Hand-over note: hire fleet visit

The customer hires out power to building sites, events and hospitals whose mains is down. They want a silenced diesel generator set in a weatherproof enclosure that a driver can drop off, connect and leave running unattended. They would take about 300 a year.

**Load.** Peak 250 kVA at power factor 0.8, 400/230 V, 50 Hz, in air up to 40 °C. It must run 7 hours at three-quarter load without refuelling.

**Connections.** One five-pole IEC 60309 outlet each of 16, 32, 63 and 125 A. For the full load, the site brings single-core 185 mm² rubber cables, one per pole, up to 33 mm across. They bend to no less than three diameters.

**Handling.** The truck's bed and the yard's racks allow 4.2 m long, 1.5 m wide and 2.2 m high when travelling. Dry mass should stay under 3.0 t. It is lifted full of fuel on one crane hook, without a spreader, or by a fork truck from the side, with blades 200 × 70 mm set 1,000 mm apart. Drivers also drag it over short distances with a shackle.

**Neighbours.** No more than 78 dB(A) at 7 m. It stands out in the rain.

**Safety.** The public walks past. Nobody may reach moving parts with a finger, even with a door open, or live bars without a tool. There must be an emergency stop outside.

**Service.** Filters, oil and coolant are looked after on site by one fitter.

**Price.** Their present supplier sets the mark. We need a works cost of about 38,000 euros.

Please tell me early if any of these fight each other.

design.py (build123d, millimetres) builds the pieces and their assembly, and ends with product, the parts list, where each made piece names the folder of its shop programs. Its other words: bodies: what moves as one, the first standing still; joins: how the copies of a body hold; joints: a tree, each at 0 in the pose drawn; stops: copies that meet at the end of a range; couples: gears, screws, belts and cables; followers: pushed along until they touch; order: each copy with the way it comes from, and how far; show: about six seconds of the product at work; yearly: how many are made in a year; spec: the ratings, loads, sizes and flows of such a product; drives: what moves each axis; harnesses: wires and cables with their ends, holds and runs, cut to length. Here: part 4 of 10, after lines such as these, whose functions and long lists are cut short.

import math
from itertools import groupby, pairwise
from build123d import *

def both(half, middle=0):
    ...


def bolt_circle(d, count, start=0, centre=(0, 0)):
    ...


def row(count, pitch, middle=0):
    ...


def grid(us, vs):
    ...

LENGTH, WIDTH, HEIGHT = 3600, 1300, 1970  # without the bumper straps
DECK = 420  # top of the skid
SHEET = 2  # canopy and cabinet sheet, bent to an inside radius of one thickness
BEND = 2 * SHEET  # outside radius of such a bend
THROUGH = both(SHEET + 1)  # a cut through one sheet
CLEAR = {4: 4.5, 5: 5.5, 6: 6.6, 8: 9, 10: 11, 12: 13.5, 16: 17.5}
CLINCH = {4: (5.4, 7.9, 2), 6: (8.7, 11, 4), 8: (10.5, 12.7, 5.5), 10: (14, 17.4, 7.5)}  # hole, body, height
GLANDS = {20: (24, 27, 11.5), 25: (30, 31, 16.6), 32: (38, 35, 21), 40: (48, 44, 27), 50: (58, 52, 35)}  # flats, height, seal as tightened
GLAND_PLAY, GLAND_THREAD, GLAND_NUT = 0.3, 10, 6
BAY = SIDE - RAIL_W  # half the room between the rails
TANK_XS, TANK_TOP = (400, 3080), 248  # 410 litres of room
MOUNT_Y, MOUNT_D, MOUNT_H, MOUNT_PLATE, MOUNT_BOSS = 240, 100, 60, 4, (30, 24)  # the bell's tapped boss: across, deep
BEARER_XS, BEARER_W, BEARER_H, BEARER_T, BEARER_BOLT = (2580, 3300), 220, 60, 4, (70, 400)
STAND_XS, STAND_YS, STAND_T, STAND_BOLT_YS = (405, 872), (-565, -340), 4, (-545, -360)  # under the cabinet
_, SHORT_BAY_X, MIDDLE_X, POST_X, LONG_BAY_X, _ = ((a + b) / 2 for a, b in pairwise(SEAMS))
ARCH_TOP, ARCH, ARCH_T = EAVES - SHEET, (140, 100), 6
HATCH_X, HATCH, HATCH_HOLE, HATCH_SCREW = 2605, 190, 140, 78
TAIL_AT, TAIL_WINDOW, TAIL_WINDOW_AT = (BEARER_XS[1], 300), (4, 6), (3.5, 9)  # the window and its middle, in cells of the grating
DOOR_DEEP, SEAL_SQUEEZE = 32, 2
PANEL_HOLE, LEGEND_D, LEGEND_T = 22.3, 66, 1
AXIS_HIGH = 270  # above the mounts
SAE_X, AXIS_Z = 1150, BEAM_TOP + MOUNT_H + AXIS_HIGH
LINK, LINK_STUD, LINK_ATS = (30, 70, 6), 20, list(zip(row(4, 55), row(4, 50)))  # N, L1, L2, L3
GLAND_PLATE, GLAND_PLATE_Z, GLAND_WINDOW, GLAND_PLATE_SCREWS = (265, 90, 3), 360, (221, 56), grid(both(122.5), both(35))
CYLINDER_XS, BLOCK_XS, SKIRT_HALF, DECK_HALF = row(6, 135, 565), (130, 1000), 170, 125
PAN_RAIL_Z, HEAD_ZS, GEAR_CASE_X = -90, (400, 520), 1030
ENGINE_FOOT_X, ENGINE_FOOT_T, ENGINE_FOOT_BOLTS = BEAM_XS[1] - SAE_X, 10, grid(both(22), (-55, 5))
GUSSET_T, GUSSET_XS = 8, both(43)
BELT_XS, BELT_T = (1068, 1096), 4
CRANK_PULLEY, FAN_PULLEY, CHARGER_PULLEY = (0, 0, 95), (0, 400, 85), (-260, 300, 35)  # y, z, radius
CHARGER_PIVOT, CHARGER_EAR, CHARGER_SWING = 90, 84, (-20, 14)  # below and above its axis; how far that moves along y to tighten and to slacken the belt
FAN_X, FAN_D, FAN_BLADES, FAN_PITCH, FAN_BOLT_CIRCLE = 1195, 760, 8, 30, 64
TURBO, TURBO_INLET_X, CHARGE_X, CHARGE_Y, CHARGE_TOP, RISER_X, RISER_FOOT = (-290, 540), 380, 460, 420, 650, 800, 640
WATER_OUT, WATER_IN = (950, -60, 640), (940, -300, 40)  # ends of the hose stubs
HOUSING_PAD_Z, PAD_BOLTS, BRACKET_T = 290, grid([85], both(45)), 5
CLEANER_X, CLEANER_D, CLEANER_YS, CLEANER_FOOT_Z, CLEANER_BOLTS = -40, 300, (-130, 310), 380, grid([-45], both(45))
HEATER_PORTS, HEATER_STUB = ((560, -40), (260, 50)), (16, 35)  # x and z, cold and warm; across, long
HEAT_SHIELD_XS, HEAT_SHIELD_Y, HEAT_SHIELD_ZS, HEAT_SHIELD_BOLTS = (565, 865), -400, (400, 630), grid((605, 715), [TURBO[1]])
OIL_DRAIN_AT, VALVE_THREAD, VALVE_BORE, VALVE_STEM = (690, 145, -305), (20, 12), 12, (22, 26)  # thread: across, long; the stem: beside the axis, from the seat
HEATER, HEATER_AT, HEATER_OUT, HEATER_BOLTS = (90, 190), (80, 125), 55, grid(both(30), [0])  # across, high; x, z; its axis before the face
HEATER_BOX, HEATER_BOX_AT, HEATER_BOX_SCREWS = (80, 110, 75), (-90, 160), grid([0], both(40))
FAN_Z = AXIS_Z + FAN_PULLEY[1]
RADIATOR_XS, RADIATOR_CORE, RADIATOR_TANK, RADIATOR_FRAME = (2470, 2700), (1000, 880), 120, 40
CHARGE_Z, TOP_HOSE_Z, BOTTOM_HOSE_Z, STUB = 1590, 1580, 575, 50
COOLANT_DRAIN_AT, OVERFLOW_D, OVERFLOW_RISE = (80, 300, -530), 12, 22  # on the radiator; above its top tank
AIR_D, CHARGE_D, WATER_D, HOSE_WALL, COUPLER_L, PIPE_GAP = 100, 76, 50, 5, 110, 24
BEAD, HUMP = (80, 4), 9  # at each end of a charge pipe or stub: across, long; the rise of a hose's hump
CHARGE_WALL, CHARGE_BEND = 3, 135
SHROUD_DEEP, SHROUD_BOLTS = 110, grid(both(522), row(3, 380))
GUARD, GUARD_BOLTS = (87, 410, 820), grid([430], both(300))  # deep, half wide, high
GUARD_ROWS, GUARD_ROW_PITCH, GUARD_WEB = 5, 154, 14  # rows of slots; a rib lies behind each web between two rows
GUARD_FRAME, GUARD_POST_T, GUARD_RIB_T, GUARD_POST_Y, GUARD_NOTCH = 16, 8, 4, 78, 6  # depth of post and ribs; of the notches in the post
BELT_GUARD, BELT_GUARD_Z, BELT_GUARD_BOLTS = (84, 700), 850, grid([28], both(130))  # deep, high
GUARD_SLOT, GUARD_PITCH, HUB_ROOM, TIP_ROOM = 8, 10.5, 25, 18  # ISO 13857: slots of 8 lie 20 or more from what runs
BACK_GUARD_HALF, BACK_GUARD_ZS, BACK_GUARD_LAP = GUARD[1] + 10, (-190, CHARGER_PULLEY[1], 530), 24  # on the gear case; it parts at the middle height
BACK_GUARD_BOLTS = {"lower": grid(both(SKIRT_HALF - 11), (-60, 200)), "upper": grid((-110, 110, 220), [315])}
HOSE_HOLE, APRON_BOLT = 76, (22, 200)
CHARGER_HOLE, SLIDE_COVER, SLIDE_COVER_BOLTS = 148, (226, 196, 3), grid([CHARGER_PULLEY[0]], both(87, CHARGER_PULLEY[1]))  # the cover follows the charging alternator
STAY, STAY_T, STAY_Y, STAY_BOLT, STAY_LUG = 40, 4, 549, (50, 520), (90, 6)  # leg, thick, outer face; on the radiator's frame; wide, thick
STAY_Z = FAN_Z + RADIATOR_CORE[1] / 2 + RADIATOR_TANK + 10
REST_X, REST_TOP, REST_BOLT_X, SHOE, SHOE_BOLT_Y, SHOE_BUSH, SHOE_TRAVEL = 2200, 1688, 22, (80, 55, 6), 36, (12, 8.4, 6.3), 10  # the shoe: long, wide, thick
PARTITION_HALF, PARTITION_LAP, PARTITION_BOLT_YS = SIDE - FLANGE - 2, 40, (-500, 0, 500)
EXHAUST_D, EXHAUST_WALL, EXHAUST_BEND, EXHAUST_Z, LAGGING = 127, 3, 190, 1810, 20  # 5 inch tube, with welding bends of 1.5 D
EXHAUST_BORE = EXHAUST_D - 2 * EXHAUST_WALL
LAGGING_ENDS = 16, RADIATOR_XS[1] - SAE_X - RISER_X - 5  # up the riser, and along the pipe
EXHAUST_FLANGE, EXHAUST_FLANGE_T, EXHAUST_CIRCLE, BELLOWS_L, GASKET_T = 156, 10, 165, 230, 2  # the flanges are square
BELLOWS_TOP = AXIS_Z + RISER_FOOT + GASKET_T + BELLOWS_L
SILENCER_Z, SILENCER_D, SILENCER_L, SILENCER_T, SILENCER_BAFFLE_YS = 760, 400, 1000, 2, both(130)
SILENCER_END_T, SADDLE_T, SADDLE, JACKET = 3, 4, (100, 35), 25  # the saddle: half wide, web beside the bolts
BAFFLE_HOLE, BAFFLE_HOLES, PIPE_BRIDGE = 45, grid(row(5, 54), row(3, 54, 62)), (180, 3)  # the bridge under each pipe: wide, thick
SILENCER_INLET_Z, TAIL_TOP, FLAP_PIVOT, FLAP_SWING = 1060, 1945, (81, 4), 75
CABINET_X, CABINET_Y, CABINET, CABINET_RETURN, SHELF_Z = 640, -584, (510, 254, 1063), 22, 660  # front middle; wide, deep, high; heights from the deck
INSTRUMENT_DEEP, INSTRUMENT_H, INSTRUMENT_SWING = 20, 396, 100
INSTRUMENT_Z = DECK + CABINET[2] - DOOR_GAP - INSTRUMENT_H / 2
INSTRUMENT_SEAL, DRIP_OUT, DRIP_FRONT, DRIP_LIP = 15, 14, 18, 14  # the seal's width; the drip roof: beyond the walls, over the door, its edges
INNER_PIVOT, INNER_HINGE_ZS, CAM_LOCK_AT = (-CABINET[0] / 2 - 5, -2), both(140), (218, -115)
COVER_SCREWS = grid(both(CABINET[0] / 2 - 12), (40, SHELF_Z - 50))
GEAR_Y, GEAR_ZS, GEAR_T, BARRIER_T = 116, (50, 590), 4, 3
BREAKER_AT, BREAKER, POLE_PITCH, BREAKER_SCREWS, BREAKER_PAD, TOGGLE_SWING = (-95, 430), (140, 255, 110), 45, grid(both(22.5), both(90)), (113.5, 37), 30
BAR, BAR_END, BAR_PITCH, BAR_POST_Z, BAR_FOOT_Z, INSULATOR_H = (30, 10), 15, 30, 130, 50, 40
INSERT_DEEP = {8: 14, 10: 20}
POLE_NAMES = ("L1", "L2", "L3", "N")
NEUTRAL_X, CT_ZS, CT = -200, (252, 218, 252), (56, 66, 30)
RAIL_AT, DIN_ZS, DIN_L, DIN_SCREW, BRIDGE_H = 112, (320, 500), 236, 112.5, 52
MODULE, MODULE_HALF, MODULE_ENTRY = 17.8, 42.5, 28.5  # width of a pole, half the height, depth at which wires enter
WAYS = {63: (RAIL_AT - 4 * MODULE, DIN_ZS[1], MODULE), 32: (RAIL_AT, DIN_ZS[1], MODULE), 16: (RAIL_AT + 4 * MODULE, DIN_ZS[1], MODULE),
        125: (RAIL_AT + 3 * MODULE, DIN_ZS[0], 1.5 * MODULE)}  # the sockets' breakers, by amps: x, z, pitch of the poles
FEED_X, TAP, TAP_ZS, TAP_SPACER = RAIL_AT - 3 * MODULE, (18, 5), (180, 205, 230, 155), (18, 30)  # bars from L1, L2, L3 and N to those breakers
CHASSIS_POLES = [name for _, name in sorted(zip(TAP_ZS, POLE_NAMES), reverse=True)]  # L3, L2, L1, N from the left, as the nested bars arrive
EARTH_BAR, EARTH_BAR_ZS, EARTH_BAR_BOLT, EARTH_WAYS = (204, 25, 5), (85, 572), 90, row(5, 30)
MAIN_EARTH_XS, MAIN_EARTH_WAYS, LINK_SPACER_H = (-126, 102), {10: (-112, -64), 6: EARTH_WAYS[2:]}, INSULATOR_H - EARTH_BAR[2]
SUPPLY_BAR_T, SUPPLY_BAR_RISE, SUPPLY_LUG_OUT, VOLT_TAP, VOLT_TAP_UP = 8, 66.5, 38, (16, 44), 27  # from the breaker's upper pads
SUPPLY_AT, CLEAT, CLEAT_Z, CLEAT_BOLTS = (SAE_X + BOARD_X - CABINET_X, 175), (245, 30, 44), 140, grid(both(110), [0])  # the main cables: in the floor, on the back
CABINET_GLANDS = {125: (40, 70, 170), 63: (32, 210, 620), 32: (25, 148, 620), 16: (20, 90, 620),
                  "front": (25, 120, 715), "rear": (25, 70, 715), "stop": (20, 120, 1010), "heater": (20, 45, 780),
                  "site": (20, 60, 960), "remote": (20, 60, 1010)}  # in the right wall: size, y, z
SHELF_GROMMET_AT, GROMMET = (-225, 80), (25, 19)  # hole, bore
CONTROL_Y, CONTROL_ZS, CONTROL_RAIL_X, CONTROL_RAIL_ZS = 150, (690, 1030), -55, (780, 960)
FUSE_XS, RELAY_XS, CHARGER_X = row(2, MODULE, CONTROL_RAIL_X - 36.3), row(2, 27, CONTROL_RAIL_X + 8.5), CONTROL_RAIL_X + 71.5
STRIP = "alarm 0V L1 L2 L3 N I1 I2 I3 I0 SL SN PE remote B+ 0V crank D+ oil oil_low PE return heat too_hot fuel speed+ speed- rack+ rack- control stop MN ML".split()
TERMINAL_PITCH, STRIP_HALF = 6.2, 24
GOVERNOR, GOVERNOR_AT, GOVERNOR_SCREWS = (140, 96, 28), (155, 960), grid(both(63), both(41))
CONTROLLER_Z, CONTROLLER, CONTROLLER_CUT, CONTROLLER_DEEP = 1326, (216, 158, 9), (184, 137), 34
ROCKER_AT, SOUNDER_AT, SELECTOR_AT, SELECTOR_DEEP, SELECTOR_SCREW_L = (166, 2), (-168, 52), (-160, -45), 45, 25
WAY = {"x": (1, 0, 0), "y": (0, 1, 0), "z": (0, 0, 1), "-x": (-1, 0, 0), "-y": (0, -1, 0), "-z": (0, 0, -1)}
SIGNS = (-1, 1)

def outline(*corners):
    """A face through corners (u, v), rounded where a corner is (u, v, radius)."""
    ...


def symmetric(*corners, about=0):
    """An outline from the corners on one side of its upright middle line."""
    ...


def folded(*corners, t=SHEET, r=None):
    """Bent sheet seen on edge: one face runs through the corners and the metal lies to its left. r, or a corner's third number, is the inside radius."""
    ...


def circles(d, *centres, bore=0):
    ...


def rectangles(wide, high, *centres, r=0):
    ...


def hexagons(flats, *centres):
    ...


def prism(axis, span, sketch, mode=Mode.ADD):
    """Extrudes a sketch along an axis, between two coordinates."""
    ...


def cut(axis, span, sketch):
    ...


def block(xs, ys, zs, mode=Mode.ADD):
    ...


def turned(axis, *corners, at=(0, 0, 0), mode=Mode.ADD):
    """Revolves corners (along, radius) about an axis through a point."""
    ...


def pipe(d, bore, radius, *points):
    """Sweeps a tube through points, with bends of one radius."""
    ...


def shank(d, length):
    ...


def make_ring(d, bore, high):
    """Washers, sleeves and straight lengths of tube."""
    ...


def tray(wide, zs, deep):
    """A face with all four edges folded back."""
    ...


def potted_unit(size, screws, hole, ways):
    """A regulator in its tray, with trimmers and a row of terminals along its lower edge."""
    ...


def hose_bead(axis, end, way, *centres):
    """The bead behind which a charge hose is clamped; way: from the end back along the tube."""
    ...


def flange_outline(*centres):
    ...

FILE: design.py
def belt_loop(grow):
    """The face inside a belt that lies round the three pulleys."""
    wheels = (CRANK_PULLEY, FAN_PULLEY, CHARGER_PULLEY)
    normals = [math.degrees(math.atan2(b[1] - a[1], b[0] - a[0]) - math.acos((a[2] - b[2]) / math.dist(a[:2], b[:2]))) for a, b in pairwise([*wheels, wheels[0]])]
    with BuildSketch() as face:
        with BuildLine():
            arcs = [CenterArc(wheel[:2], wheel[2] + grow, normals[k - 1], (normals[k] - normals[k - 1]) % 360) for k, wheel in enumerate(wheels)]
            for a, b in pairwise([*arcs, arcs[0]]):
                Line(a @ 1, b @ 0)
        make_face()
    return face.sketch


def make_fan_belt():
    with BuildPart() as part:
        prism("x", BELT_XS, belt_loop(BELT_T))
        cut("x", BELT_XS, belt_loop(0))
    return part.part


def make_cooling_fan():
    """A pusher: it turns about -x, with the leading edges toward the engine, and blows along +x."""
    with BuildPart() as part:
        turned("x", (0, 15.1), (0, 104), (-30, 104), (-30, 112), (36, 112), (36, 104), (6, 104), (6, 15.1))
        blade = symmetric((40, 100), (75, 250, 200), (62, FAN_D / 2 - 3, 20))
        for k in range(FAN_BLADES):
            extrude(Pos(3, 0, 0) * Rot(X=360 * k / FAN_BLADES) * Rot(Z=FAN_PITCH) * (Plane.YZ * blade), amount=2.5, both=True)
        cut("x", (0, 6), circles(CLEAR[10], *bolt_circle(FAN_BOLT_CIRCLE, 4)))
    return part.part


def make_engine_foot():
    """The origin lies on the crank axis above the cross beam."""
    with BuildPart() as part:
        prism("x", both(50), folded((SKIRT_HALF, 30), (SKIRT_HALF, -AXIS_HIGH), (MOUNT_Y + 50, -AXIS_HIGH), t=ENGINE_FOOT_T, r=12))
        cut("y", (SKIRT_HALF, MOUNT_Y), circles(CLEAR[12], *ENGINE_FOOT_BOLTS))
        cut("z", (-AXIS_HIGH, 0), circles(CLEAR[16], (0, MOUNT_Y)))
    return part.part


def make_foot_gusset():
    leg, sole = SKIRT_HALF + ENGINE_FOOT_T, ENGINE_FOOT_T - AXIS_HIGH
    with BuildPart() as part:
        prism("x", both(GUSSET_T / 2), outline((leg, sole + 14), (leg + 14, sole), (MOUNT_Y + 45, sole), (MOUNT_Y + 45, sole + 15), (leg + 15, 20), (leg, 20)))
    return part.part


# ---------------------------------------------------------------- intake, cooling and exhaust


def make_heat_shield():
    """Keeps hands off the turbine and the manifold."""
    (start, end), (low, high), face = HEAT_SHIELD_XS, HEAT_SHIELD_ZS, (HEAT_SHIELD_Y, HEAT_SHIELD_Y + SHEET)
    with BuildPart() as part:
        prism("x", HEAT_SHIELD_XS, folded((HEAT_SHIELD_Y, high), (HEAT_SHIELD_Y, low), (HEAT_SHIELD_Y + 170, low)))
        cut("y", face, circles(CLEAR[8], *HEAT_SHIELD_BOLTS))
        cut("y", face, rectangles(8, 46, *grid(row(14, 20, (start + end) / 2), (low + 40, low + 95, high - 45))))
    return part.part


def make_coolant_heater():
    """Stands upright, so that the warm water rises by itself: in at the side, out at the top. The origin lies between its two bolts."""
    (d, high), (stub, long), axis = HEATER, HEATER_STUB, (0, -HEATER_OUT)
    with BuildPart() as part:
        turned("z", (-high / 2, 0), (-high / 2, d / 2 + 4, 4), (40 - high / 2, d / 2 + 4), (40 - high / 2, d / 2), (high / 2, d / 2, 20), (high / 2, 0), at=(*axis, 0))
        block(both(d / 2 - 3), (-HEATER_OUT, 0), both(12))
        prism("z", (high / 2, high / 2 + long), circles(stub, axis, bore=stub - 4))
        prism("y", (-HEATER_OUT - d / 2 - long, -HEATER_OUT), circles(stub, (0, 60 - high / 2), bore=stub - 4))
        prism("x", (-d / 2 - 20, 0), hexagons(20, (-HEATER_OUT, 20 - high / 2)))  # gland
        cut("y", (-16, 0), circles(8, *HEATER_BOLTS))
    return part.part


def make_heater_switch_box():
    """The site's 230 V comes in at the upper gland. The origin is the middle of its back."""
    wide, high, deep = HEATER_BOX
    with BuildPart() as part:
        prism("y", (-deep, 0), rectangles(wide, high, r=8))
        prism("y", (-deep - 12, -deep), rectangles(wide - 24, 60, r=4))  # flap over the breaker
        prism("z", both(high / 2 + 16), hexagons(20, (0, -HEATER_OUT)))  # glands
        cut("y", (-10, 0), circles(6, *HEATER_BOX_SCREWS))
    return part.part


def make_air_cleaner():
    (front, back), r, z = CLEANER_YS, CLEANER_D / 2, TURBO[1]
    with BuildPart() as part:
        turned("y", (front, 0), (front, AIR_D / 2 - 3), (front - 45, AIR_D / 2 - 3), (front - 45, AIR_D / 2), (front, AIR_D / 2), (front, r, 20), (back - 90, r), (back - 90, r + 6),
               (back - 70, r + 6), (back - 70, r), (back, r, 35), (back, 70), (back + 30, 70), (back + 30, 66), (back - 20, 66), (back - 20, 0), at=(CLEANER_X, 0, z))
        for y in both(50):  # mounting bands
            prism("y", both(14, y), circles(CLEANER_D + 5, (CLEANER_X, z)))
        block(both(45, CLEANER_X), both(65), (CLEANER_FOOT_Z, CLEANER_FOOT_Z + 25))
        cut("z", (CLEANER_FOOT_Z, CLEANER_FOOT_Z + 16), circles(8, *CLEANER_BOLTS))
    return part.part


def make_cleaner_bracket():
    with BuildPart() as part:
        prism("y", both(65), folded((CLEANER_X - 45, CLEANER_FOOT_Z - BRACKET_T), (30, CLEANER_FOOT_Z - BRACKET_T), (30, HOUSING_PAD_Z), (108, HOUSING_PAD_Z), t=BRACKET_T))
        cut("z", (HOUSING_PAD_Z, CLEANER_FOOT_Z), circles(CLEAR[8], *PAD_BOLTS, *CLEANER_BOLTS))
    return part.part


def hose_runs():
    """Bore, bend radius and middle line of each moulded hose, from the engine's housing face; each end laps its stub by 35."""
    (y, z), stub = TURBO, RADIATOR_XS[0] + 80 - STUB + 35 - SAE_X
    top, bottom = TOP_HOSE_Z - AXIS_Z, BOTTOM_HOSE_Z - AXIS_Z
    return {"Intake hose": (AIR_D, 100, [(CLEANER_X, CLEANER_YS[0] - 10, z), (CLEANER_X, y, z), (TURBO_INLET_X + 35, y, z)]),
            "Top hose": (WATER_D, 100, [(*WATER_OUT[:2], WATER_OUT[2] - 35), (*WATER_OUT[:2], top), (stub, WATER_OUT[1], top)]),
            "Bottom hose": (WATER_D, 100, [(*WATER_IN[:2], WATER_IN[2] + 35), (*WATER_IN[:2], bottom), (stub, WATER_IN[1], bottom)])}


def make_hose(name):
    bore, radius, points = hose_runs()[name]
    with BuildPart() as part:
        pipe(bore + 2 * HOSE_WALL, bore, radius, *points)
    return part.part


def charge_run():
    up, along = CHARGE_Z - AXIS_Z - CHARGE_TOP - PIPE_GAP, RADIATOR_XS[0] - STUB - PIPE_GAP - SAE_X - CHARGE_X
    return (0, 0, 0), (0, 0, up), (along, 0, up)


def make_charge_pipe():
    with BuildPart() as part:
        pipe(CHARGE_D, CHARGE_D - 2 * CHARGE_WALL, CHARGE_BEND, *charge_run())
    return part.part


def make_charge_hose():
    bore, bead, end, behind = CHARGE_D / 2, BEAD[0] / 2, PIPE_GAP / 2, PIPE_GAP / 2 + BEAD[1]
    half = [(2, bore + HUMP, 2), (end - 4, bead), (behind, bead), (behind, bore), (COUPLER_L / 2, bore), (COUPLER_L / 2, bore + HOSE_WALL),
            (behind + 5, bore + HOSE_WALL), (behind + 2, bead + HOSE_WALL), (end, bead + HOSE_WALL, 3), (5, bore + HUMP + HOSE_WALL, 6)]
    with BuildPart() as part:
        turned("z", *half, *[(-along, *rest) for along, *rest in reversed(half)])
    return part.part


def make_radiator():
    """Frame and tanks of radiator and charge cooler; the origin lies on the fan's axis in the face toward the engine."""
    deep, (half, top), floor = RADIATOR_XS[1] - RADIATOR_XS[0], (v / 2 for v in RADIATOR_CORE), DECK - FAN_Z
    water = [(WATER_OUT[1], TOP_HOSE_Z - FAN_Z), (WATER_IN[1], BOTTOM_HOSE_Z - FAN_Z)]
    air, (spout, fall, _) = grid(both(CHARGE_Y), [CHARGE_Z - FAN_Z]), overflow_run()
    with BuildPart() as part:
        for s in SIGNS:
            block((0, deep), (s * half, s * (half + RADIATOR_FRAME)), (floor, top + RADIATOR_TANK + 10))
            block((15, deep - 25), (s * (BEARER_BOLT[1] - 30), s * half), (floor, floor + 8))
            prism("y", both(half), rectangles(deep - 80, RADIATOR_TANK, (deep / 2 + 40, s * (top + RADIATOR_TANK / 2)), r=12))
            prism("y", (s * 300, s * half), rectangles(72, RADIATOR_TANK, (36, top + RADIATOR_TANK / 2), r=8))
        prism("x", (80 - STUB, 80), circles(WATER_D, *water, bore=WATER_D - 4))
        prism("x", (-STUB, 0), circles(CHARGE_D, *air, bore=CHARGE_D - 6))
        hose_bead("x", -STUB, 1, *air)
        cut("z", both(20, STAY_Z - FAN_Z), circles(8, *grid(STAY_BOLT[:1], both(STAY_BOLT[1]))))
        turned("z", (0, 0), (0, 26), (35, 26), (35, 36), (50, 36, 5), (50, 0), at=(HATCH_X - RADIATOR_XS[0], 0, top + RADIATOR_TANK))  # filler and pressure cap
        prism("y", (0, spout[1]), circles(OVERFLOW_D, spout[::2], bore=OVERFLOW_D - 4))
        for z in row(3, top):  # eyes for the overflow hose
            prism("z", both(6, z), circles(OVERFLOW_D + 6, fall[:2], bore=OVERFLOW_D))
        cut("x", both(VALVE_THREAD[1] + 4, COOLANT_DRAIN_AT[0]), circles(VALVE_THREAD[0], COOLANT_DRAIN_AT[1:]))
        cut("z", (floor, floor + 8), circles(CLEAR[10], *grid(both(BEARER_BOLT[0], BEARER_XS[0] - RADIATOR_XS[0]), both(BEARER_BOLT[1]))))
        for span in ((0, 20), (deep - 20, deep)):
            cut("x", span, circles(8, *SHROUD_BOLTS))
    return part.part


def overflow_run():
    """From the filler neck over the top tank and down the frame's side."""
    x, y, z = HATCH_X - RADIATOR_XS[0], RADIATOR_CORE[0] / 2 + RADIATOR_FRAME + OVERFLOW_D / 2 + 1, RADIATOR_CORE[1] / 2 + RADIATOR_TANK + OVERFLOW_RISE
    return (x, 40, z), (x, y, z), (x, y, DECK + 40 - FAN_Z)


def make_overflow_hose():
    with BuildPart() as part:
        pipe(OVERFLOW_D, OVERFLOW_D - 4, 15, *overflow_run())
    return part.part


def finned_core(span, count):
    wide, high = RADIATOR_CORE
    with BuildPart() as part:
        block(span, both(wide / 2), both(high / 2))
        cut("x", (span[0] - 1, span[1] + 1), rectangles(0.6 * wide / count, high - 20, *grid(row(count, (wide - 10) / count), [0])))
    return part.part


def make_radiator_core():
    return finned_core((95, 215), 56)


def make_charge_cooler_core():
    return finned_core((8, 64), 40)


def make_fan_shroud():
    (half, top), rim = (v / 2 for v in RADIATOR_CORE), RADIATOR_CORE[0] / 2 + RADIATOR_FRAME
    back = SHROUD_DEEP - SHEET
    with BuildPart() as part:
        prism("z", both(top - BEND), folded((back, rim), (back, half), (0, half), (0, -half), (back, -half), (back, -rim)))
        prism("y", both(half - BEND), folded((back, top), (0, top), (0, -top), (back, -top)))
        cut("x", THROUGH, circles(FAN_D + 2 * TIP_ROOM))
        cut("x", (back, SHROUD_DEEP), circles(CLEAR[8], *SHROUD_BOLTS))
        cut("x", THROUGH, circles(CLINCH[6][0], *[(s * y, z) for y, z in GUARD_BOLTS for s in SIGNS]))
    return part.part


def make_fan_guard():
    """One of two like halves."""
    deep, half, high = GUARD
    slots = grid(row(36, GUARD_PITCH, half / 2), row(GUARD_ROWS, GUARD_ROW_PITCH))
    with BuildPart() as part:
        prism("z", both(high / 2 - BEND), folded((deep - SHEET, half + 34), (deep - SHEET, half), (0, half), (0, 1)))
        prism("y", (1, half - BEND), folded((deep - SHEET, high / 2), (0, high / 2), (0, -high / 2), (deep - SHEET, -high / 2)))
        cut("x", THROUGH, circles(90 + 2 * HUB_ROOM))
        cut("x", (deep - SHEET, deep), circles(CLEAR[6], *GUARD_BOLTS))
        cut("x", THROUGH, rectangles(GUARD_SLOT, GUARD_ROW_PITCH - GUARD_WEB, *[(y, z) for y, z in slots if abs(y - GUARD_POST_Y) > GUARD_POST_T and y > (2 * GUARD_WEB if z else GUARD_POST_Y)]))
        cut("z", both(high), circles(CLINCH[6][0], APRON_BOLT))
        cut("y", both(BEND, half), circles(CLINCH[6][0], *[(x, s * (BELT_GUARD_Z + z - FAN_Z)) for x, z in BELT_GUARD_BOLTS for s in SIGNS]))
    return part.part


def guard_rib_zs():
    return row(GUARD_ROWS - 1, GUARD_ROW_PITCH)


def make_guard_post():
    """Stands on edge behind a fan guard's face, beside the hub, from flange to flange."""
    half = GUARD[2] / 2 - SHEET
    with BuildPart() as part:
        prism("y", both(GUARD_POST_T / 2), outline((0, BEND - half), (BEND, -half), (GUARD_FRAME, -half), (GUARD_FRAME, half), (BEND, half), (0, half - BEND)))
        cut("y", both(GUARD_POST_T), rectangles(2 * GUARD_NOTCH, GUARD_RIB_T + 0.4, *grid([0], guard_rib_zs())))
    return part.part


def make_guard_rib():
    """Runs from the guard's side over the post to the split."""
    side = GUARD[1] - SHEET
    with BuildPart() as part:
        prism("z", both(GUARD_RIB_T / 2), outline((0, 1), (GUARD_FRAME, 1, 4), (GUARD_FRAME, side), (BEND, side), (0, side - BEND)))
        block((GUARD_NOTCH, GUARD_FRAME), both(GUARD_POST_T / 2 + 0.2, GUARD_POST_Y), both(GUARD_RIB_T), Mode.SUBTRACT)
    return part.part


def make_belt_guard():
    """One of two like halves round the belt, pulleys and damper; the origin lies in the fan guard's face."""
    (deep, high), side = BELT_GUARD, GUARD[1] + SHEET
    with BuildPart() as part:
        prism("x", (-deep, -2), folded((1, -high / 2), (side, -high / 2), (side, high / 2), (1, high / 2)))
        prism("y", (side - SHEET, side), rectangles(90, 320, r=8))
        cut("y", (0, side), circles(CLEAR[6], *BELT_GUARD_BOLTS))
        cut("y", (0, side), rectangles(deep - 26, GUARD_SLOT, *grid([-deep / 2], row(32, 20))))
        cut("z", both(high), rectangles(deep - 26, GUARD_SLOT, *grid([-deep / 2], row(18, 20, side / 2))))
    return part.part


def make_belt_apron():
    """Closes the belt guard's front under the fan guard; the origin lies under that guard's face."""
    low, hose = BELT_GUARD_Z - BELT_GUARD[1] / 2 - FAN_Z + GUARD[2] / 2, (WATER_IN[1], BOTTOM_HOSE_Z - FAN_Z + GUARD[2] / 2)
    with BuildPart() as part:
        prism("y", both(GUARD[1]), folded((36, 0), (0, 0), (0, low)))
        cut("x", THROUGH, circles(HOSE_HOLE, hose))
        cut("z", THROUGH, circles(CLEAR[6], *grid(APRON_BOLT[:1], both(APRON_BOLT[1]))))
    return part.part


def back_guard(name, zs, slots):
    """Closes the belt guard toward the engine. It moves with the engine, 7 behind the guard's rim."""
    block((0, SHEET), both(BACK_GUARD_HALF), zs)
    for d, ats in ((CHARGER_HOLE, [CHARGER_PULLEY[:2]]), (CLEAR[6], SLIDE_COVER_BOLTS)):  # long holes, so that the belt can be tensioned
        with BuildSketch() as holes:
            with Locations(*[(y + sum(CHARGER_SWING) / 2, z) for y, z in ats]):
                SlotCenterToCenter(CHARGER_SWING[1] - CHARGER_SWING[0], d)
        cut("x", THROUGH, holes.sketch)
    cut("x", THROUGH, circles(CLEAR[6], *BACK_GUARD_BOLTS[name]))
    for (left, right), (low, high) in slots:
        cut("x", THROUGH, rectangles(GUARD_SLOT, high - low, *grid(row(int((right - left) / GUARD_PITCH), GUARD_PITCH, (left + right) / 2), [(low + high) / 2])))


def make_lower_back_guard():
    edge, case = BACK_GUARD_HALF - 20, SKIRT_HALF + 20
    with BuildPart() as part:
        back_guard("lower", BACK_GUARD_ZS[:2], [*grid([(-edge, -case)], ((-50, 70), (85, 195))), *grid([(case, edge)], ((-170, -65), (-50, 70), (85, 180), (195, 285)))])
        block(THROUGH, both(SKIRT_HALF - BACK_GUARD_LAP), (PAN_RAIL_Z + 15, BACK_GUARD_ZS[1]), Mode.SUBTRACT)  # the gear case closes this
        cut("x", THROUGH, circles(HOSE_HOLE, (WATER_IN[1], BOTTOM_HOSE_Z - AXIS_Z)))
    return part.part


def make_upper_back_guard():
    edge, low = BACK_GUARD_HALF - 20, BACK_GUARD_ZS[1] + 1
    with BuildPart() as part:
        back_guard("upper", (low, BACK_GUARD_ZS[2]), [((-edge, -90), (405, 510)), *grid([(90, edge)], ((340, 420), (430, 510)))])
        cut("x", THROUGH, symmetric((73, low - 1), (47, FAN_PULLEY[1] + 48, 40)))  # fan bracket
    return part.part


def make_slide_cover():
    """Closes the back guards' long hole round the charging alternator, wherever that is set."""
    wide, high, t = SLIDE_COVER
    with BuildPart() as part:
        prism("x", (0, t), rectangles(wide, high, CHARGER_PULLEY[:2], r=80))
        cut("x", (0, t), circles(CHARGER_HOLE - 4, CHARGER_PULLEY[:2]))
        cut("x", (0, t), circles(6, *SLIDE_COVER_BOLTS))  # tapped M6
    return part.part


def make_radiator_stay():
    """From the lifting arch to the top of the radiator's frame. Its ends are alike, so that it serves both sides."""
    half, inside = stay_span() / 2, STAY_BOLT[1] - STAY_Y
    with BuildPart() as part:
        prism("x", both(half + 20), folded((0, STAY_T - STAY), (0, STAY_T), (-STAY - 2, STAY_T), t=STAY_T))
        cut("z", (0, STAY_T), circles(CLEAR[8], *grid((*both(half), *both(REST_X - REST_BOLT_X - POST_X - half)), [inside])))
        cut("y", (-STAY_T, 0), circles(CLEAR[8], *grid(both(half), [-STAY / 2])))
    return part.part


def stay_span():
    return RADIATOR_XS[0] + STAY_BOLT[0] - POST_X


def make_stay_lug():
    (wide, t), top = STAY_LUG, ARCH_TOP - ARCH[1] - STAY_Z + STAY / 2
    with BuildPart() as part:
        prism("y", both(t / 2), symmetric((18, -18, 10), (wide / 2, top)))
        cut("y", both(t), circles(8))  # tapped M8
    return part.part


def make_pipe_rest():
    """Lies across the two stays and carries the exhaust pipe."""
    under = REST_TOP - STAY_Z - 2 * STAY_T
    with BuildPart() as part:
        prism("y", both(STAY_Y - 2 * STAY_T), folded((-STAY, 0), (STAY_T / 2, 0), (STAY_T / 2, under), (STAY, under), t=STAY_T))
        cut("z", (0, STAY_T), circles(CLEAR[8], *grid([-REST_BOLT_X], both(STAY_BOLT[1]))))
        cut("z", (under, under + STAY_T), circles(CLINCH[8][0], (REST_BOLT_X, TURBO[0] + SHOE_BOLT_Y)))
    return part.part


def make_pipe_shoe():
    """Welded under the exhaust pipe; it slides along a bush as the pipe grows."""
    long, wide, t = SHOE
    with BuildPart() as part:
        prism("x", both(long / 2), folded((-t / 2, EXHAUST_Z - EXHAUST_D / 2 - REST_TOP), (-t / 2, 0), (wide, 0), t=t))
        cut("z", (0, t), rectangles(SHOE_BUSH[0] + 2 * SHOE_TRAVEL, SHOE_BUSH[0] + 1, (0, SHOE_BOLT_Y), r=6))
    return part.part


def make_partition():
    """Parts the engine room from the discharge chamber; the origin lies on the fan's axis."""
    low, deck, top = (z - FAN_Z for z in (TANK_TOP + 3, DECK + 3, EXHAUST_Z + PARTITION_LAP))
    with BuildPart() as part:
        prism("z", (deck + 12, top - PARTITION_LAP - 2), folded((30, PARTITION_HALF), (0, PARTITION_HALF), (0, -PARTITION_HALF), (30, -PARTITION_HALF)))
        block((0, SHEET), both(BAY - 3), (low, top))
        cut("x", THROUGH, rectangles(*RADIATOR_CORE, r=10))
        cut("x", THROUGH, rectangles(EXHAUST_D + 20, 300, (TURBO[0], EXHAUST_Z - FAN_Z + 150 - EXHAUST_D / 2 - 10), r=EXHAUST_D / 2 + 9))
        cut("x", THROUGH, circles(CLEAR[8], *SHROUD_BOLTS, *grid(PARTITION_BOLT_YS, [top - PARTITION_LAP / 2])))
    return part.part


def make_partition_seal():
    with BuildPart() as part:
        block((BEND, 30), both(8.5), (DECK + 15, EXHAUST_Z - 2))
    return part.part


def make_partition_cap():
    top = HEIGHT - 2 * SHEET - EXHAUST_Z
    with BuildPart() as part:
        prism("x", (0, SHEET), symmetric((PARTITION_HALF, 0), (PARTITION_HALF, top - 25), (PARTITION_HALF - 25, top)))
        cut("x", THROUGH, circles(EXHAUST_D + 20, (TURBO[0], 0)))
        cut("x", THROUGH, circles(CLINCH[8][0], *grid(PARTITION_BOLT_YS, [PARTITION_LAP / 2])))
    return part.part


def make_exhaust_bellows():
    t, root = EXHAUST_FLANGE_T, EXHAUST_BORE / 2 + 2
    flange = exhaust_ring(t)
    folds = [corner for z in row(16, 12, BELLOWS_L / 2) for corner in ((z - 3, root), (z - 3, root + 7, 2.5), (z + 3, root + 7, 2.5), (z + 3, root))]
    with BuildPart() as part:
        turned("z", (t, root - 2), (t, root), *folds, (BELLOWS_L - t, root), (BELLOWS_L - t, root - 2))
        with Locations((0, 0, 0), (0, 0, BELLOWS_L - t)):
            add(flange)
    return part.part


def exhaust_ring(t):
    with BuildPart() as part:
        prism("z", (0, t), flange_outline())
        cut("z", (0, t), circles(EXHAUST_BORE))
        cut("z", (0, t), circles(CLEAR[10], *bolt_circle(EXHAUST_CIRCLE, 4, 45)))
    return part.part


def make_exhaust_flange():
    return exhaust_ring(EXHAUST_FLANGE_T)


def make_exhaust_gasket():
    return exhaust_ring(GASKET_T)


def exhaust_run():
    start = BELLOWS_TOP + GASKET_T + EXHAUST_FLANGE_T
    up, along, down = EXHAUST_Z - start, BEARER_XS[1] - SAE_X - RISER_X, SILENCER_INLET_Z + GASKET_T + EXHAUST_FLANGE_T - start
    return (0, 0, 0), (0, 0, up), (along, 0, up), (along, 0, down)


def exhaust_straights():
    """Lengths of tube before, between and after the two bends."""
    _, (_, _, up), _, (along, _, down) = exhaust_run()
    return up - EXHAUST_BEND, along - 2 * EXHAUST_BEND, up - down - EXHAUST_BEND


def make_exhaust_riser():
    return make_ring(EXHAUST_D, EXHAUST_BORE, exhaust_straights()[0])


def make_exhaust_pipe():
    return make_ring(EXHAUST_D, EXHAUST_BORE, exhaust_straights()[1])


def make_exhaust_down_pipe():
    return make_ring(EXHAUST_D, EXHAUST_BORE, exhaust_straights()[2])


def make_exhaust_bend():
    """It starts up z from the origin, and turns toward x."""
    with BuildPart() as part:
        revolve(circles(EXHAUST_D, bore=EXHAUST_BORE), Axis((EXHAUST_BEND, 0, 0), WAY["y"]), 90)
    return part.part


def make_exhaust_lagging():
    _, corner, *_ = exhaust_run()
    with BuildPart() as part:
        pipe(EXHAUST_D + 2 * LAGGING, EXHAUST_D, EXHAUST_BEND, (0, 0, LAGGING_ENDS[0]), corner, (LAGGING_ENDS[1], 0, corner[2]))
        block(both(SHOE[0] / 2 + 2, REST_X + REST_BOLT_X - SAE_X - RISER_X), both(SHOE[2] / 2 + 1), (corner[2] - EXHAUST_D, corner[2]), Mode.SUBTRACT)
    return part.part


def make_silencer_shell():
    with BuildPart() as part:
        prism("y", both(SILENCER_L / 2), circles(SILENCER_D, bore=SILENCER_D - 2 * SILENCER_T))
        cut("z", (0, SILENCER_D), circles(EXHAUST_D + 0.4, (0, TURBO[0]), (0, TAIL_AT[1])))
    return part.part


def make_silencer_end():
    with BuildPart() as part:
        prism("y", both(SILENCER_END_T / 2), circles(SILENCER_D - 2 * SILENCER_T - 0.4))
    return part.part


def make_silencer_baffle():
    with BuildPart() as part:
        add(make_silencer_end())
        cut("y", THROUGH, circles(BAFFLE_HOLE, *BAFFLE_HOLES))
    return part.part


def make_silencer_inlet():
    return make_ring(EXHAUST_D, EXHAUST_BORE, SILENCER_INLET_Z - EXHAUST_FLANGE_T - SILENCER_Z)


def make_tail_pipe():
    return make_ring(EXHAUST_D, EXHAUST_BORE, TAIL_TOP - SILENCER_Z)


def make_pipe_bridge():
    """Spans the shell under the foot of a pipe, which is thus held at two heights and can't bend the shell."""
    wide, t = PIPE_BRIDGE
    with BuildPart() as part:
        prism("z", (-t, 0), rectangles(SILENCER_D - 2 * SILENCER_T - 0.4, wide))
        cut("z", (-t, 0), circles(EXHAUST_BORE))
    return part.part


def make_silencer_saddle():
    """The origin lies on the bearer between its two bolts."""
    high = SILENCER_Z - DECK
    with BuildPart() as part:
        prism("x", both(SADDLE[0]), folded((-25, 0), (SADDLE[1], 0), (SADDLE[1], high - 170), t=SADDLE_T))
        cut("y", (0, SADDLE[1]), circles(SILENCER_D, (0, high)))
        cut("z", (0, SADDLE_T), circles(CLEAR[10], *grid(both(BEARER_BOLT[0]), [0])))
    return part.part


def make_silencer_jacket():
    with BuildPart() as part:
        prism("y", both(SILENCER_L / 2 + JACKET), circles(SILENCER_D + 2 * JACKET))
        fillet(part.edges().filter_by(GeomType.CIRCLE), JACKET)
        cut("y", both(SILENCER_L / 2), circles(SILENCER_D))
        cut("z", (0, SILENCER_D), circles(EXHAUST_D + 1, (0, TURBO[0]), (0, TAIL_AT[1])))
        cut("z", (-SILENCER_D, 0), rectangles(2 * SADDLE[0] + 4, 2 * SADDLE_T, *grid([0], both(BEARER_BOLT[1] + SADDLE[1] - SADDLE_T / 2))))
    return part.part


def make_rain_cap_collar():
    x, z = FLAP_PIVOT
    with BuildPart() as part:
        prism("z", (-34, -6), circles(EXHAUST_D + 5, bore=EXHAUST_D))
        for y in both(4.1):
            prism("y", both(2, y), outline((EXHAUST_D / 2 + 1, -34), (x + 8, -20), (x + 8, z + 8, 7), (x - 8, z + 8, 7), (x - 8, -6), (EXHAUST_D / 2 + 1, -6)))
        prism("y", both(6), circles(6, FLAP_PIVOT))
    return part.part


def make_rain_cap_flap():
    x, z = FLAP_PIVOT
    with BuildPart() as part:
        prism("z", (0, 2), circles(EXHAUST_D + 10))
        prism("y", both(2), outline((0, 1), (x - 10, 1), (x - 6, z - 7), (x + 50, z - 14), (x + 50, z + 14), (0, 8)))  # arm and counterweight
        cut("y", both(2), circles(6.1, FLAP_PIVOT))
    return part.part


# ---------------------------------------------------------------- cabinet, switchgear and batteries
# The cabinet's origin is the middle of its lower front edge.


def make_cabinet_case():
    (wide, deep, high), half = CABINET, CABINET[0] / 2
    with BuildPart() as part:
        prism("z", (0, high), folded((half - CABINET_RETURN, 0), (half, 0), (half, deep), (-half, deep), (-half, 0), (CABINET_RETURN - half, 0)))
        cut("y", THROUGH, circles(4, *COVER_SCREWS))  # tapped M4
        cut("y", both(BEND, deep), circles(CLINCH[6][0], *[(SUPPLY_AT[0] + u, CLEAT_Z) for u, _ in CLEAT_BOLTS]))
        for size, y, z in CABINET_GLANDS.values():
            cut("x", both(BEND, half), circles(size + GLAND_PLAY, (y, z)))
    return part.part


def make_cable_cleat():
    long, wide, high = CLEAT
    with BuildPart() as part:
        prism("z", (0, high), rectangles(long, wide, r=4))
        cut("y", both(wide), circles(GLANDS[32][2], *[(x, high / 2) for x, _ in LINK_ATS]))
        cut("z", (0, high), circles(CLEAR[6], *CLEAT_BOLTS))
    return part.part


def cabinet_deck():
    """Floor, shelf or top: a tray that is spot welded inside the case"""
    wide, deep = CABINET[0] - 2 * SHEET, CABINET[1] - 2 * SHEET
    prism("y", both(deep / 2 - BEND), folded((-wide / 2, 16), (-wide / 2, 0), (wide / 2, 0), (wide / 2, 16)))
    prism("x", both(wide / 2 - BEND), folded((-deep / 2, 16), (-deep / 2, 0), (deep / 2, 0), (deep / 2, 16)))


def make_cabinet_floor():
    middle = SUPPLY_AT[0], SUPPLY_AT[1] - CABINET[1] / 2
    with BuildPart() as part:
        cabinet_deck()
        cut("z", THROUGH, rectangles(290, 90, (-75, -53), r=12))  # over the cable trough
        cut("z", THROUGH, rectangles(*GLAND_WINDOW, middle, r=8))
        cut("z", THROUGH, circles(CLINCH[6][0], *[(middle[0] + u, middle[1] + v) for u, v in GLAND_PLATE_SCREWS]))
        cut("z", THROUGH, circles(CLINCH[8][0], *[(x - CABINET_X, y - CABINET_Y - CABINET[1] / 2) for x, y in grid(STAND_XS, STAND_BOLT_YS)]))
    return part.part


def make_cabinet_shelf():
    with BuildPart() as part:
        cabinet_deck()
        cut("z", THROUGH, circles(GROMMET[0], (SHELF_GROMMET_AT[0], CABINET[1] / 2 - SHELF_GROMMET_AT[1])))
    return part.part


def make_cabinet_top():
    with BuildPart() as part:
        cabinet_deck()
    return part.part

def make_drip_roof():
    """Its front edge is turned up over the door, so that water runs off the sides and the back"""
    half, back = CABINET[0] / 2 + DRIP_OUT, CABINET[1] + DRIP_OUT
    with BuildPart() as part:
        prism("y", (BEND - DRIP_FRONT, back - SHEET), folded((-half, -DRIP_LIP), (-half, 0), (half, 0), (half, -DRIP_LIP)))
        prism("x", both(half - SHEET), folded((-DRIP_FRONT, DRIP_LIP), (-DRIP_FRONT, 0), (back, 0), (back, -DRIP_LIP)))
    return part.part


def bar_xs():
    return [*row(3, POLE_PITCH, BREAKER_AT[0]), NEUTRAL_X]


def earth_feet():
    """Where the neutral bar, the main earth bar and the upper earth bar are bolted to the gear plate."""
    return [(NEUTRAL_X, BAR_POST_Z), *[(x, z) for z in EARTH_BAR_ZS for x in both(EARTH_BAR_BOLT, RAIL_AT)]]


def make_gear_plate():
    half = CABINET[0] / 2 - SHEET
    with BuildPart() as part:
        prism("z", GEAR_ZS, folded((-half, 30), (-half, 0), (half, 0), (half, 30), t=GEAR_T))
        cut("y", (0, GEAR_T), circles(5, *[(BREAKER_AT[0] + u, BREAKER_AT[1] + v) for u, v in BREAKER_SCREWS]))  # tapped M5
        cut("y", (0, GEAR_T), circles(8, *grid(bar_xs()[:3], [BAR_POST_Z]), (NEUTRAL_X, BAR_POST_Z + bar_holes()[-1]), *earth_feet()[3:]))  # tapped M8
        cut("y", (0, GEAR_T), circles(CLINCH[8][0], *earth_feet()[:3]))
    return part.part


def make_speed_governor():
    return potted_unit(GOVERNOR, GOVERNOR_SCREWS, CLEAR[4], 6)


def make_control_plate():
    half = CABINET[0] / 2 - SHEET
    with BuildPart() as part:
        prism("z", CONTROL_ZS, folded((-half, 24), (-half, 0), (half, 0), (half, 24)))
        cut("y", THROUGH, circles(4, *grid(both(DIN_SCREW, CONTROL_RAIL_X), CONTROL_RAIL_ZS), *[(GOVERNOR_AT[0] + u, GOVERNOR_AT[1] + v) for u, v in GOVERNOR_SCREWS]))  # tapped M4
    return part.part


def make_breaker_cover():
    with BuildPart() as part:
        block(both(CABINET[0] / 2), (-SHEET, 0), (2, SHELF_Z))
        cut("y", THROUGH, rectangles(60, 90, BREAKER_AT, r=3))
        cut("y", THROUGH, rectangles(12 * MODULE + 1, 46, WAYS[32][:2], r=0.5))
        cut("y", THROUGH, rectangles(6 * MODULE + 1, 46, WAYS[125][:2], r=0.5))
        cut("y", THROUGH, circles(CLEAR[4], *COVER_SCREWS))
    return part.part


def make_breaker_barrier():
    with BuildPart() as part:
        prism("z", (-BARRIER_T, 0), rectangles(BREAKER[0] + 10, BREAKER[1] + 30, r=3))
        cut("z", (-BARRIER_T, 0), circles(CLEAR[5], *BREAKER_SCREWS))
    return part.part


def make_main_breaker():
    (wide, high, deep), (pad_y, pad_z) = BREAKER, BREAKER_PAD
    with BuildPart() as part:
        prism("z", (0, deep), rectangles(wide, high, r=3))
        cut("z", (pad_z, deep), rectangles(0.7 * POLE_PITCH, 60, *grid(row(3, POLE_PITCH), both(high / 2))))
        cut("z", (pad_z - 18, pad_z), circles(10, *grid(row(3, POLE_PITCH), both(pad_y))))
        cut("z", (0, deep), circles(5.4, *BREAKER_SCREWS))
        cut("z", (20, deep), circles(10, *BREAKER_SCREWS))
        block(both(11.1), both(26), (deep - 42, deep), Mode.SUBTRACT)
        prism("x", both(12), circles(6, (0, deep - 30)))
        prism("z", (0, deep - 18), rectangles(2, 80, *grid(both(POLE_PITCH / 2), [high / 2 + 40])))  # phase barriers
    return part.part


def make_breaker_toggle():
    with BuildPart() as part:
        with Locations(Rot(X=TOGGLE_SWING / 2) * Pos(0, 0, 22)):
            Box(22, 14, 60)
        fillet(part.edges().filter_by(Axis.X), 3)
        cut("x", both(11), circles(6.1))
    return part.part


def bar_holes():
    """From the insulator: the two bolts of the load cable, and the breaker's."""
    low = BAR_FOOT_Z + BAR_END - BAR_POST_Z
    return low, low + BAR_PITCH, BREAKER_AT[1] - BREAKER_PAD[0] - BAR_POST_Z


def make_load_bar():
    """Bar end 30 below, the breaker's pad above; the origin lies on its insulator"""
    (low, _, top), span = bar_holes(), (0, BAR[1])
    with BuildPart() as part:
        block(both(BAR[0] / 2), (low - BAR_END, top + BAR_END), span)
        cut("z", span, circles(CLEAR[10], *grid([0], bar_holes())))
        cut("z", span, circles(CLEAR[8]))
        cut("z", span, circles(8, *[(0, z - BAR_POST_Z) for z in TAP_ZS]))  # tapped M8; each pole uses one
    return part.part


def make_supply_bar():
    """Rises out of the breaker's pocket to a level pad for the main cable's lug; the origin lies on the breaker's pad"""
    with BuildPart() as part:
        prism("x", both(BAR[0] / 2), folded((-13, 0), (SUPPLY_BAR_RISE, 0), (SUPPLY_BAR_RISE, SUPPLY_LUG_OUT + BAR_END), t=SUPPLY_BAR_T, r=1.5 * SUPPLY_BAR_T))
        cut("z", (0, SUPPLY_BAR_T), circles(CLEAR[10]))
        cut("z", (0, SUPPLY_BAR_T), circles(5, (0, VOLT_TAP_UP)))  # tapped M5
        cut("y", both(SUPPLY_BAR_T, SUPPLY_BAR_RISE), circles(CLINCH[10][0], (0, SUPPLY_LUG_OUT)))
    return part.part


def make_fused_tap():
    d, long = VOLT_TAP
    with BuildPart() as part:
        prism("z", (0, 6), hexagons(13))
        turned("z", (6, 0), (6, d / 2 - 1), (long - 12, d / 2 - 1), (long - 12, d / 2), (long, d / 2, 2), (long, 0))
        shank(5, SUPPLY_BAR_T)
    return part.part


def make_tap_bar(pole):
    """From a load bar to the busbar chassis; the four lie one inside the other. The origin is its bolt"""
    (wide, t), rank = TAP, CHASSIS_POLES.index(POLE_NAMES[pole])
    half, x, top = wide / 2, row(4, 1.5 * MODULE, FEED_X)[rank] - bar_xs()[pole], DIN_ZS[0] - MODULE_HALF + 20 - TAP_ZS[pole]
    with BuildPart() as part:
        prism("z", (0, t), outline((-11, -half, 3), (x + half, -half, 12), (x + half, top), (x - half, top), (x - half, half, 5), (-11, half, 3)))
        cut("z", (0, t), circles(8.4))
    return part.part


def make_bar_spacer():
    return make_ring(TAP_SPACER[0], CLEAR[8], TAP_SPACER[1])


def make_earth_bar():
    with BuildPart() as part:
        Box(*EARTH_BAR)
        cut("z", both(EARTH_BAR[2]), circles(CLEAR[8], *grid(both(EARTH_BAR_BOLT), [0])))
        cut("z", both(EARTH_BAR[2]), circles(6, *grid(EARTH_WAYS, [0])))  # tapped M6
    return part.part


def make_main_earth_bar():
    with BuildPart() as part:
        block(MAIN_EARTH_XS, both(BAR[0] / 2), both(BAR[1] / 2))
        cut("z", both(BAR[1]), circles(CLEAR[8], *grid(both(EARTH_BAR_BOLT), [0])))
        for d, xs in MAIN_EARTH_WAYS.items():
            cut("z", both(BAR[1]), circles(d, *grid(xs, [0])))  # tapped
    return part.part


def make_neutral_link():
    """125 mm2 from the neutral bar to the main earth bar; the origin lies under the neutral bar's foot"""
    (_, wide, t), (start, end) = EARTH_BAR, earth_feet()[:2]
    half, x, y = wide / 2, end[0] - start[0], end[1] - start[1]
    with BuildPart() as part:
        prism("z", (0, t), outline((-half, half, 3), (-half, y - half, 12), (x + half, y - half, 3), (x + half, y + half, 3), (half, y + half, 5), (half, half, 3)))
        cut("z", (0, t), circles(CLEAR[8], (0, 0), (x, y)))
    return part.part


def make_link_spacer():
    return make_ring(TAP_SPACER[0], CLEAR[8], LINK_SPACER_H)


def make_bar_insulator(d):
    with BuildPart() as part:
        prism("z", (0, INSULATOR_H), circles(32))
        prism("z", (12, 28), outline(*bolt_circle(40, 8)))
        cut("z", (INSULATOR_H - INSERT_DEEP[d], INSULATOR_H), circles(d))
        shank(8, 10)
    return part.part


def make_current_transformer():  # CT window for a bar 30 x 10
    with BuildPart() as part:
        prism("z", (0, CT[2]), rectangles(*CT[:2], r=6))
        cut("z", (0, CT[2]), rectangles(BAR[0] + 0.5, BAR[1] + 0.5, (0, 0.25)))
        prism("y", (BAR[1] / 2, BAR[1]), circles(4, *grid(both(8), [CT[2] / 2])))  # its set screws
    return part.part


def make_rail_bridge():
    half, top = 28, BRIDGE_H - SHEET
    with BuildPart() as part:
        prism("x", both(DIN_L / 2), folded((-half - 20, 0), (-half, 0), (-half, top), (half, top), (half, 0), (half + 20, 0)))
        cut("z", (0, BRIDGE_H), circles(4, *grid(both(DIN_SCREW), [0])))  # tapped M4
    return part.part


def make_din_rail():  # DIN rail 35 x 7.5
    with BuildPart() as part:
        prism("x", both(DIN_L / 2), symmetric((13.5, 0), (13.5, 6.5), (17.5, 6.5), (17.5, 7.5), (12.5, 7.5), (12.5, 1)))
        cut("z", THROUGH, circles(5.3, *grid(both(DIN_SCREW), [0])))
    return part.part


def rail_device(wide, ways, pitch, half=MODULE_HALF, shoulder=49.5, nose=(22.5, 73.5)):
    """A case on a DIN foot, with a row of terminals above and below"""
    entries = row(ways, pitch)
    prism("x", both(wide / 2), symmetric((17.6, 5.5), (17.6, 4.3), (16, 4.3), (16, 0), (half, 0), (half, shoulder), (nose[0], shoulder), nose))
    for y in both(half):
        cut("y", both(8, y), rectangles(max(4, pitch / 2), max(4, pitch / 2), *grid(entries, [MODULE_ENTRY])))
    cut("z", (shoulder - 4, shoulder), circles(max(4, pitch / 2.5), *grid(entries, both(half - 8))))  # terminal screws


def make_socket_breaker(amps):
    pitch = WAYS[amps][2]
    with BuildPart() as part:
        rail_device(4 * pitch, 4, pitch)
        block(both(2 * pitch - 5), (-10, -2), (73.5, 80))
    return part.part


def make_busbar_chassis():
    """Takes the four tap bars and feeds both rows of breakers; the origin lies on the lower rail's middle"""
    low, high, feed = MODULE_HALF, DIN_ZS[1] - DIN_ZS[0] - MODULE_HALF, FEED_X - RAIL_AT
    with BuildPart() as part:
        block(both(6 * MODULE), (low, high), (14, 44))
        block(both(3 * MODULE - 0.5, feed), both(low), (14, 49.5))
        cut("y", (-low, 20 - low), rectangles(*TAP, *grid(row(4, 1.5 * MODULE, feed), [MODULE_ENTRY])))
        cut("z", (45, 49.5), circles(11, *grid(row(4, 1.5 * MODULE, feed), [10 - low])))
        for x, z, pitch in WAYS.values():
            prism("y", (high, high + 8) if z > DIN_ZS[0] else (low - 8, low), rectangles(pitch / 2, 3, *grid(row(4, pitch, x - RAIL_AT), [MODULE_ENTRY])))
    return part.part


def make_fuse_holder():
    with BuildPart() as part:
        rail_device(MODULE, 1, 12)
        block(both(6), (10, 20), (73.5, 77))  # grip of the carrier
    return part.part


def make_site_breaker():
    with BuildPart() as part:
        rail_device(2 * MODULE, 2, 12)
        block(both(MODULE - 5), (-10, -2), (73.5, 80))
    return part.part


def make_relay():
    with BuildPart() as part:
        rail_device(RELAY_XS[1] - RELAY_XS[0], 2, 12, shoulder=38, nose=(16, 74))
    return part.part


def make_battery_charger():
    with BuildPart() as part:
        rail_device(72, 2, 12)
        cut("z", (71, 73.5), rectangles(2.5, 32, *grid(row(10, 6), [0])))  # vents
    return part.part


def make_terminal_strip():
    with BuildPart() as part:
        rail_device(len(STRIP) * TERMINAL_PITCH + 12, len(STRIP), TERMINAL_PITCH, half=STRIP_HALF, shoulder=40, nose=(8, 45))
    return part.part


def make_instrument_door():
    up = CONTROLLER_Z - INSTRUMENT_Z
    with BuildPart() as part:
        tray(CABINET[0], both(INSTRUMENT_H / 2), INSTRUMENT_DEEP)
        cut("y", THROUGH, rectangles(*CONTROLLER_CUT, (0, up)))
        cut("y", THROUGH, rectangles(11, 30, (ROCKER_AT[0], up + ROCKER_AT[1])))
        cut("y", THROUGH, circles(PANEL_HOLE, CAM_LOCK_AT, *[(u, up + v) for u, v in (SOUNDER_AT, SELECTOR_AT)]))
    return part.part


def make_instrument_seal():
    half, top = CABINET[0] / 2 - BEND, INSTRUMENT_H / 2 - BEND
    with BuildPart() as part:
        block(both(half), (SHEET, INSTRUMENT_DEEP + SEAL_SQUEEZE), both(top))
        block(both(half - INSTRUMENT_SEAL), (0, 2 * INSTRUMENT_DEEP), (-top, top - INSTRUMENT_SEAL), Mode.SUBTRACT)
        block(both(CABINET[0] / 2 - CABINET_RETURN), (SHEET, INSTRUMENT_DEEP + SHEET + SEAL_SQUEEZE), (top - INSTRUMENT_SEAL, top))
    return part.part
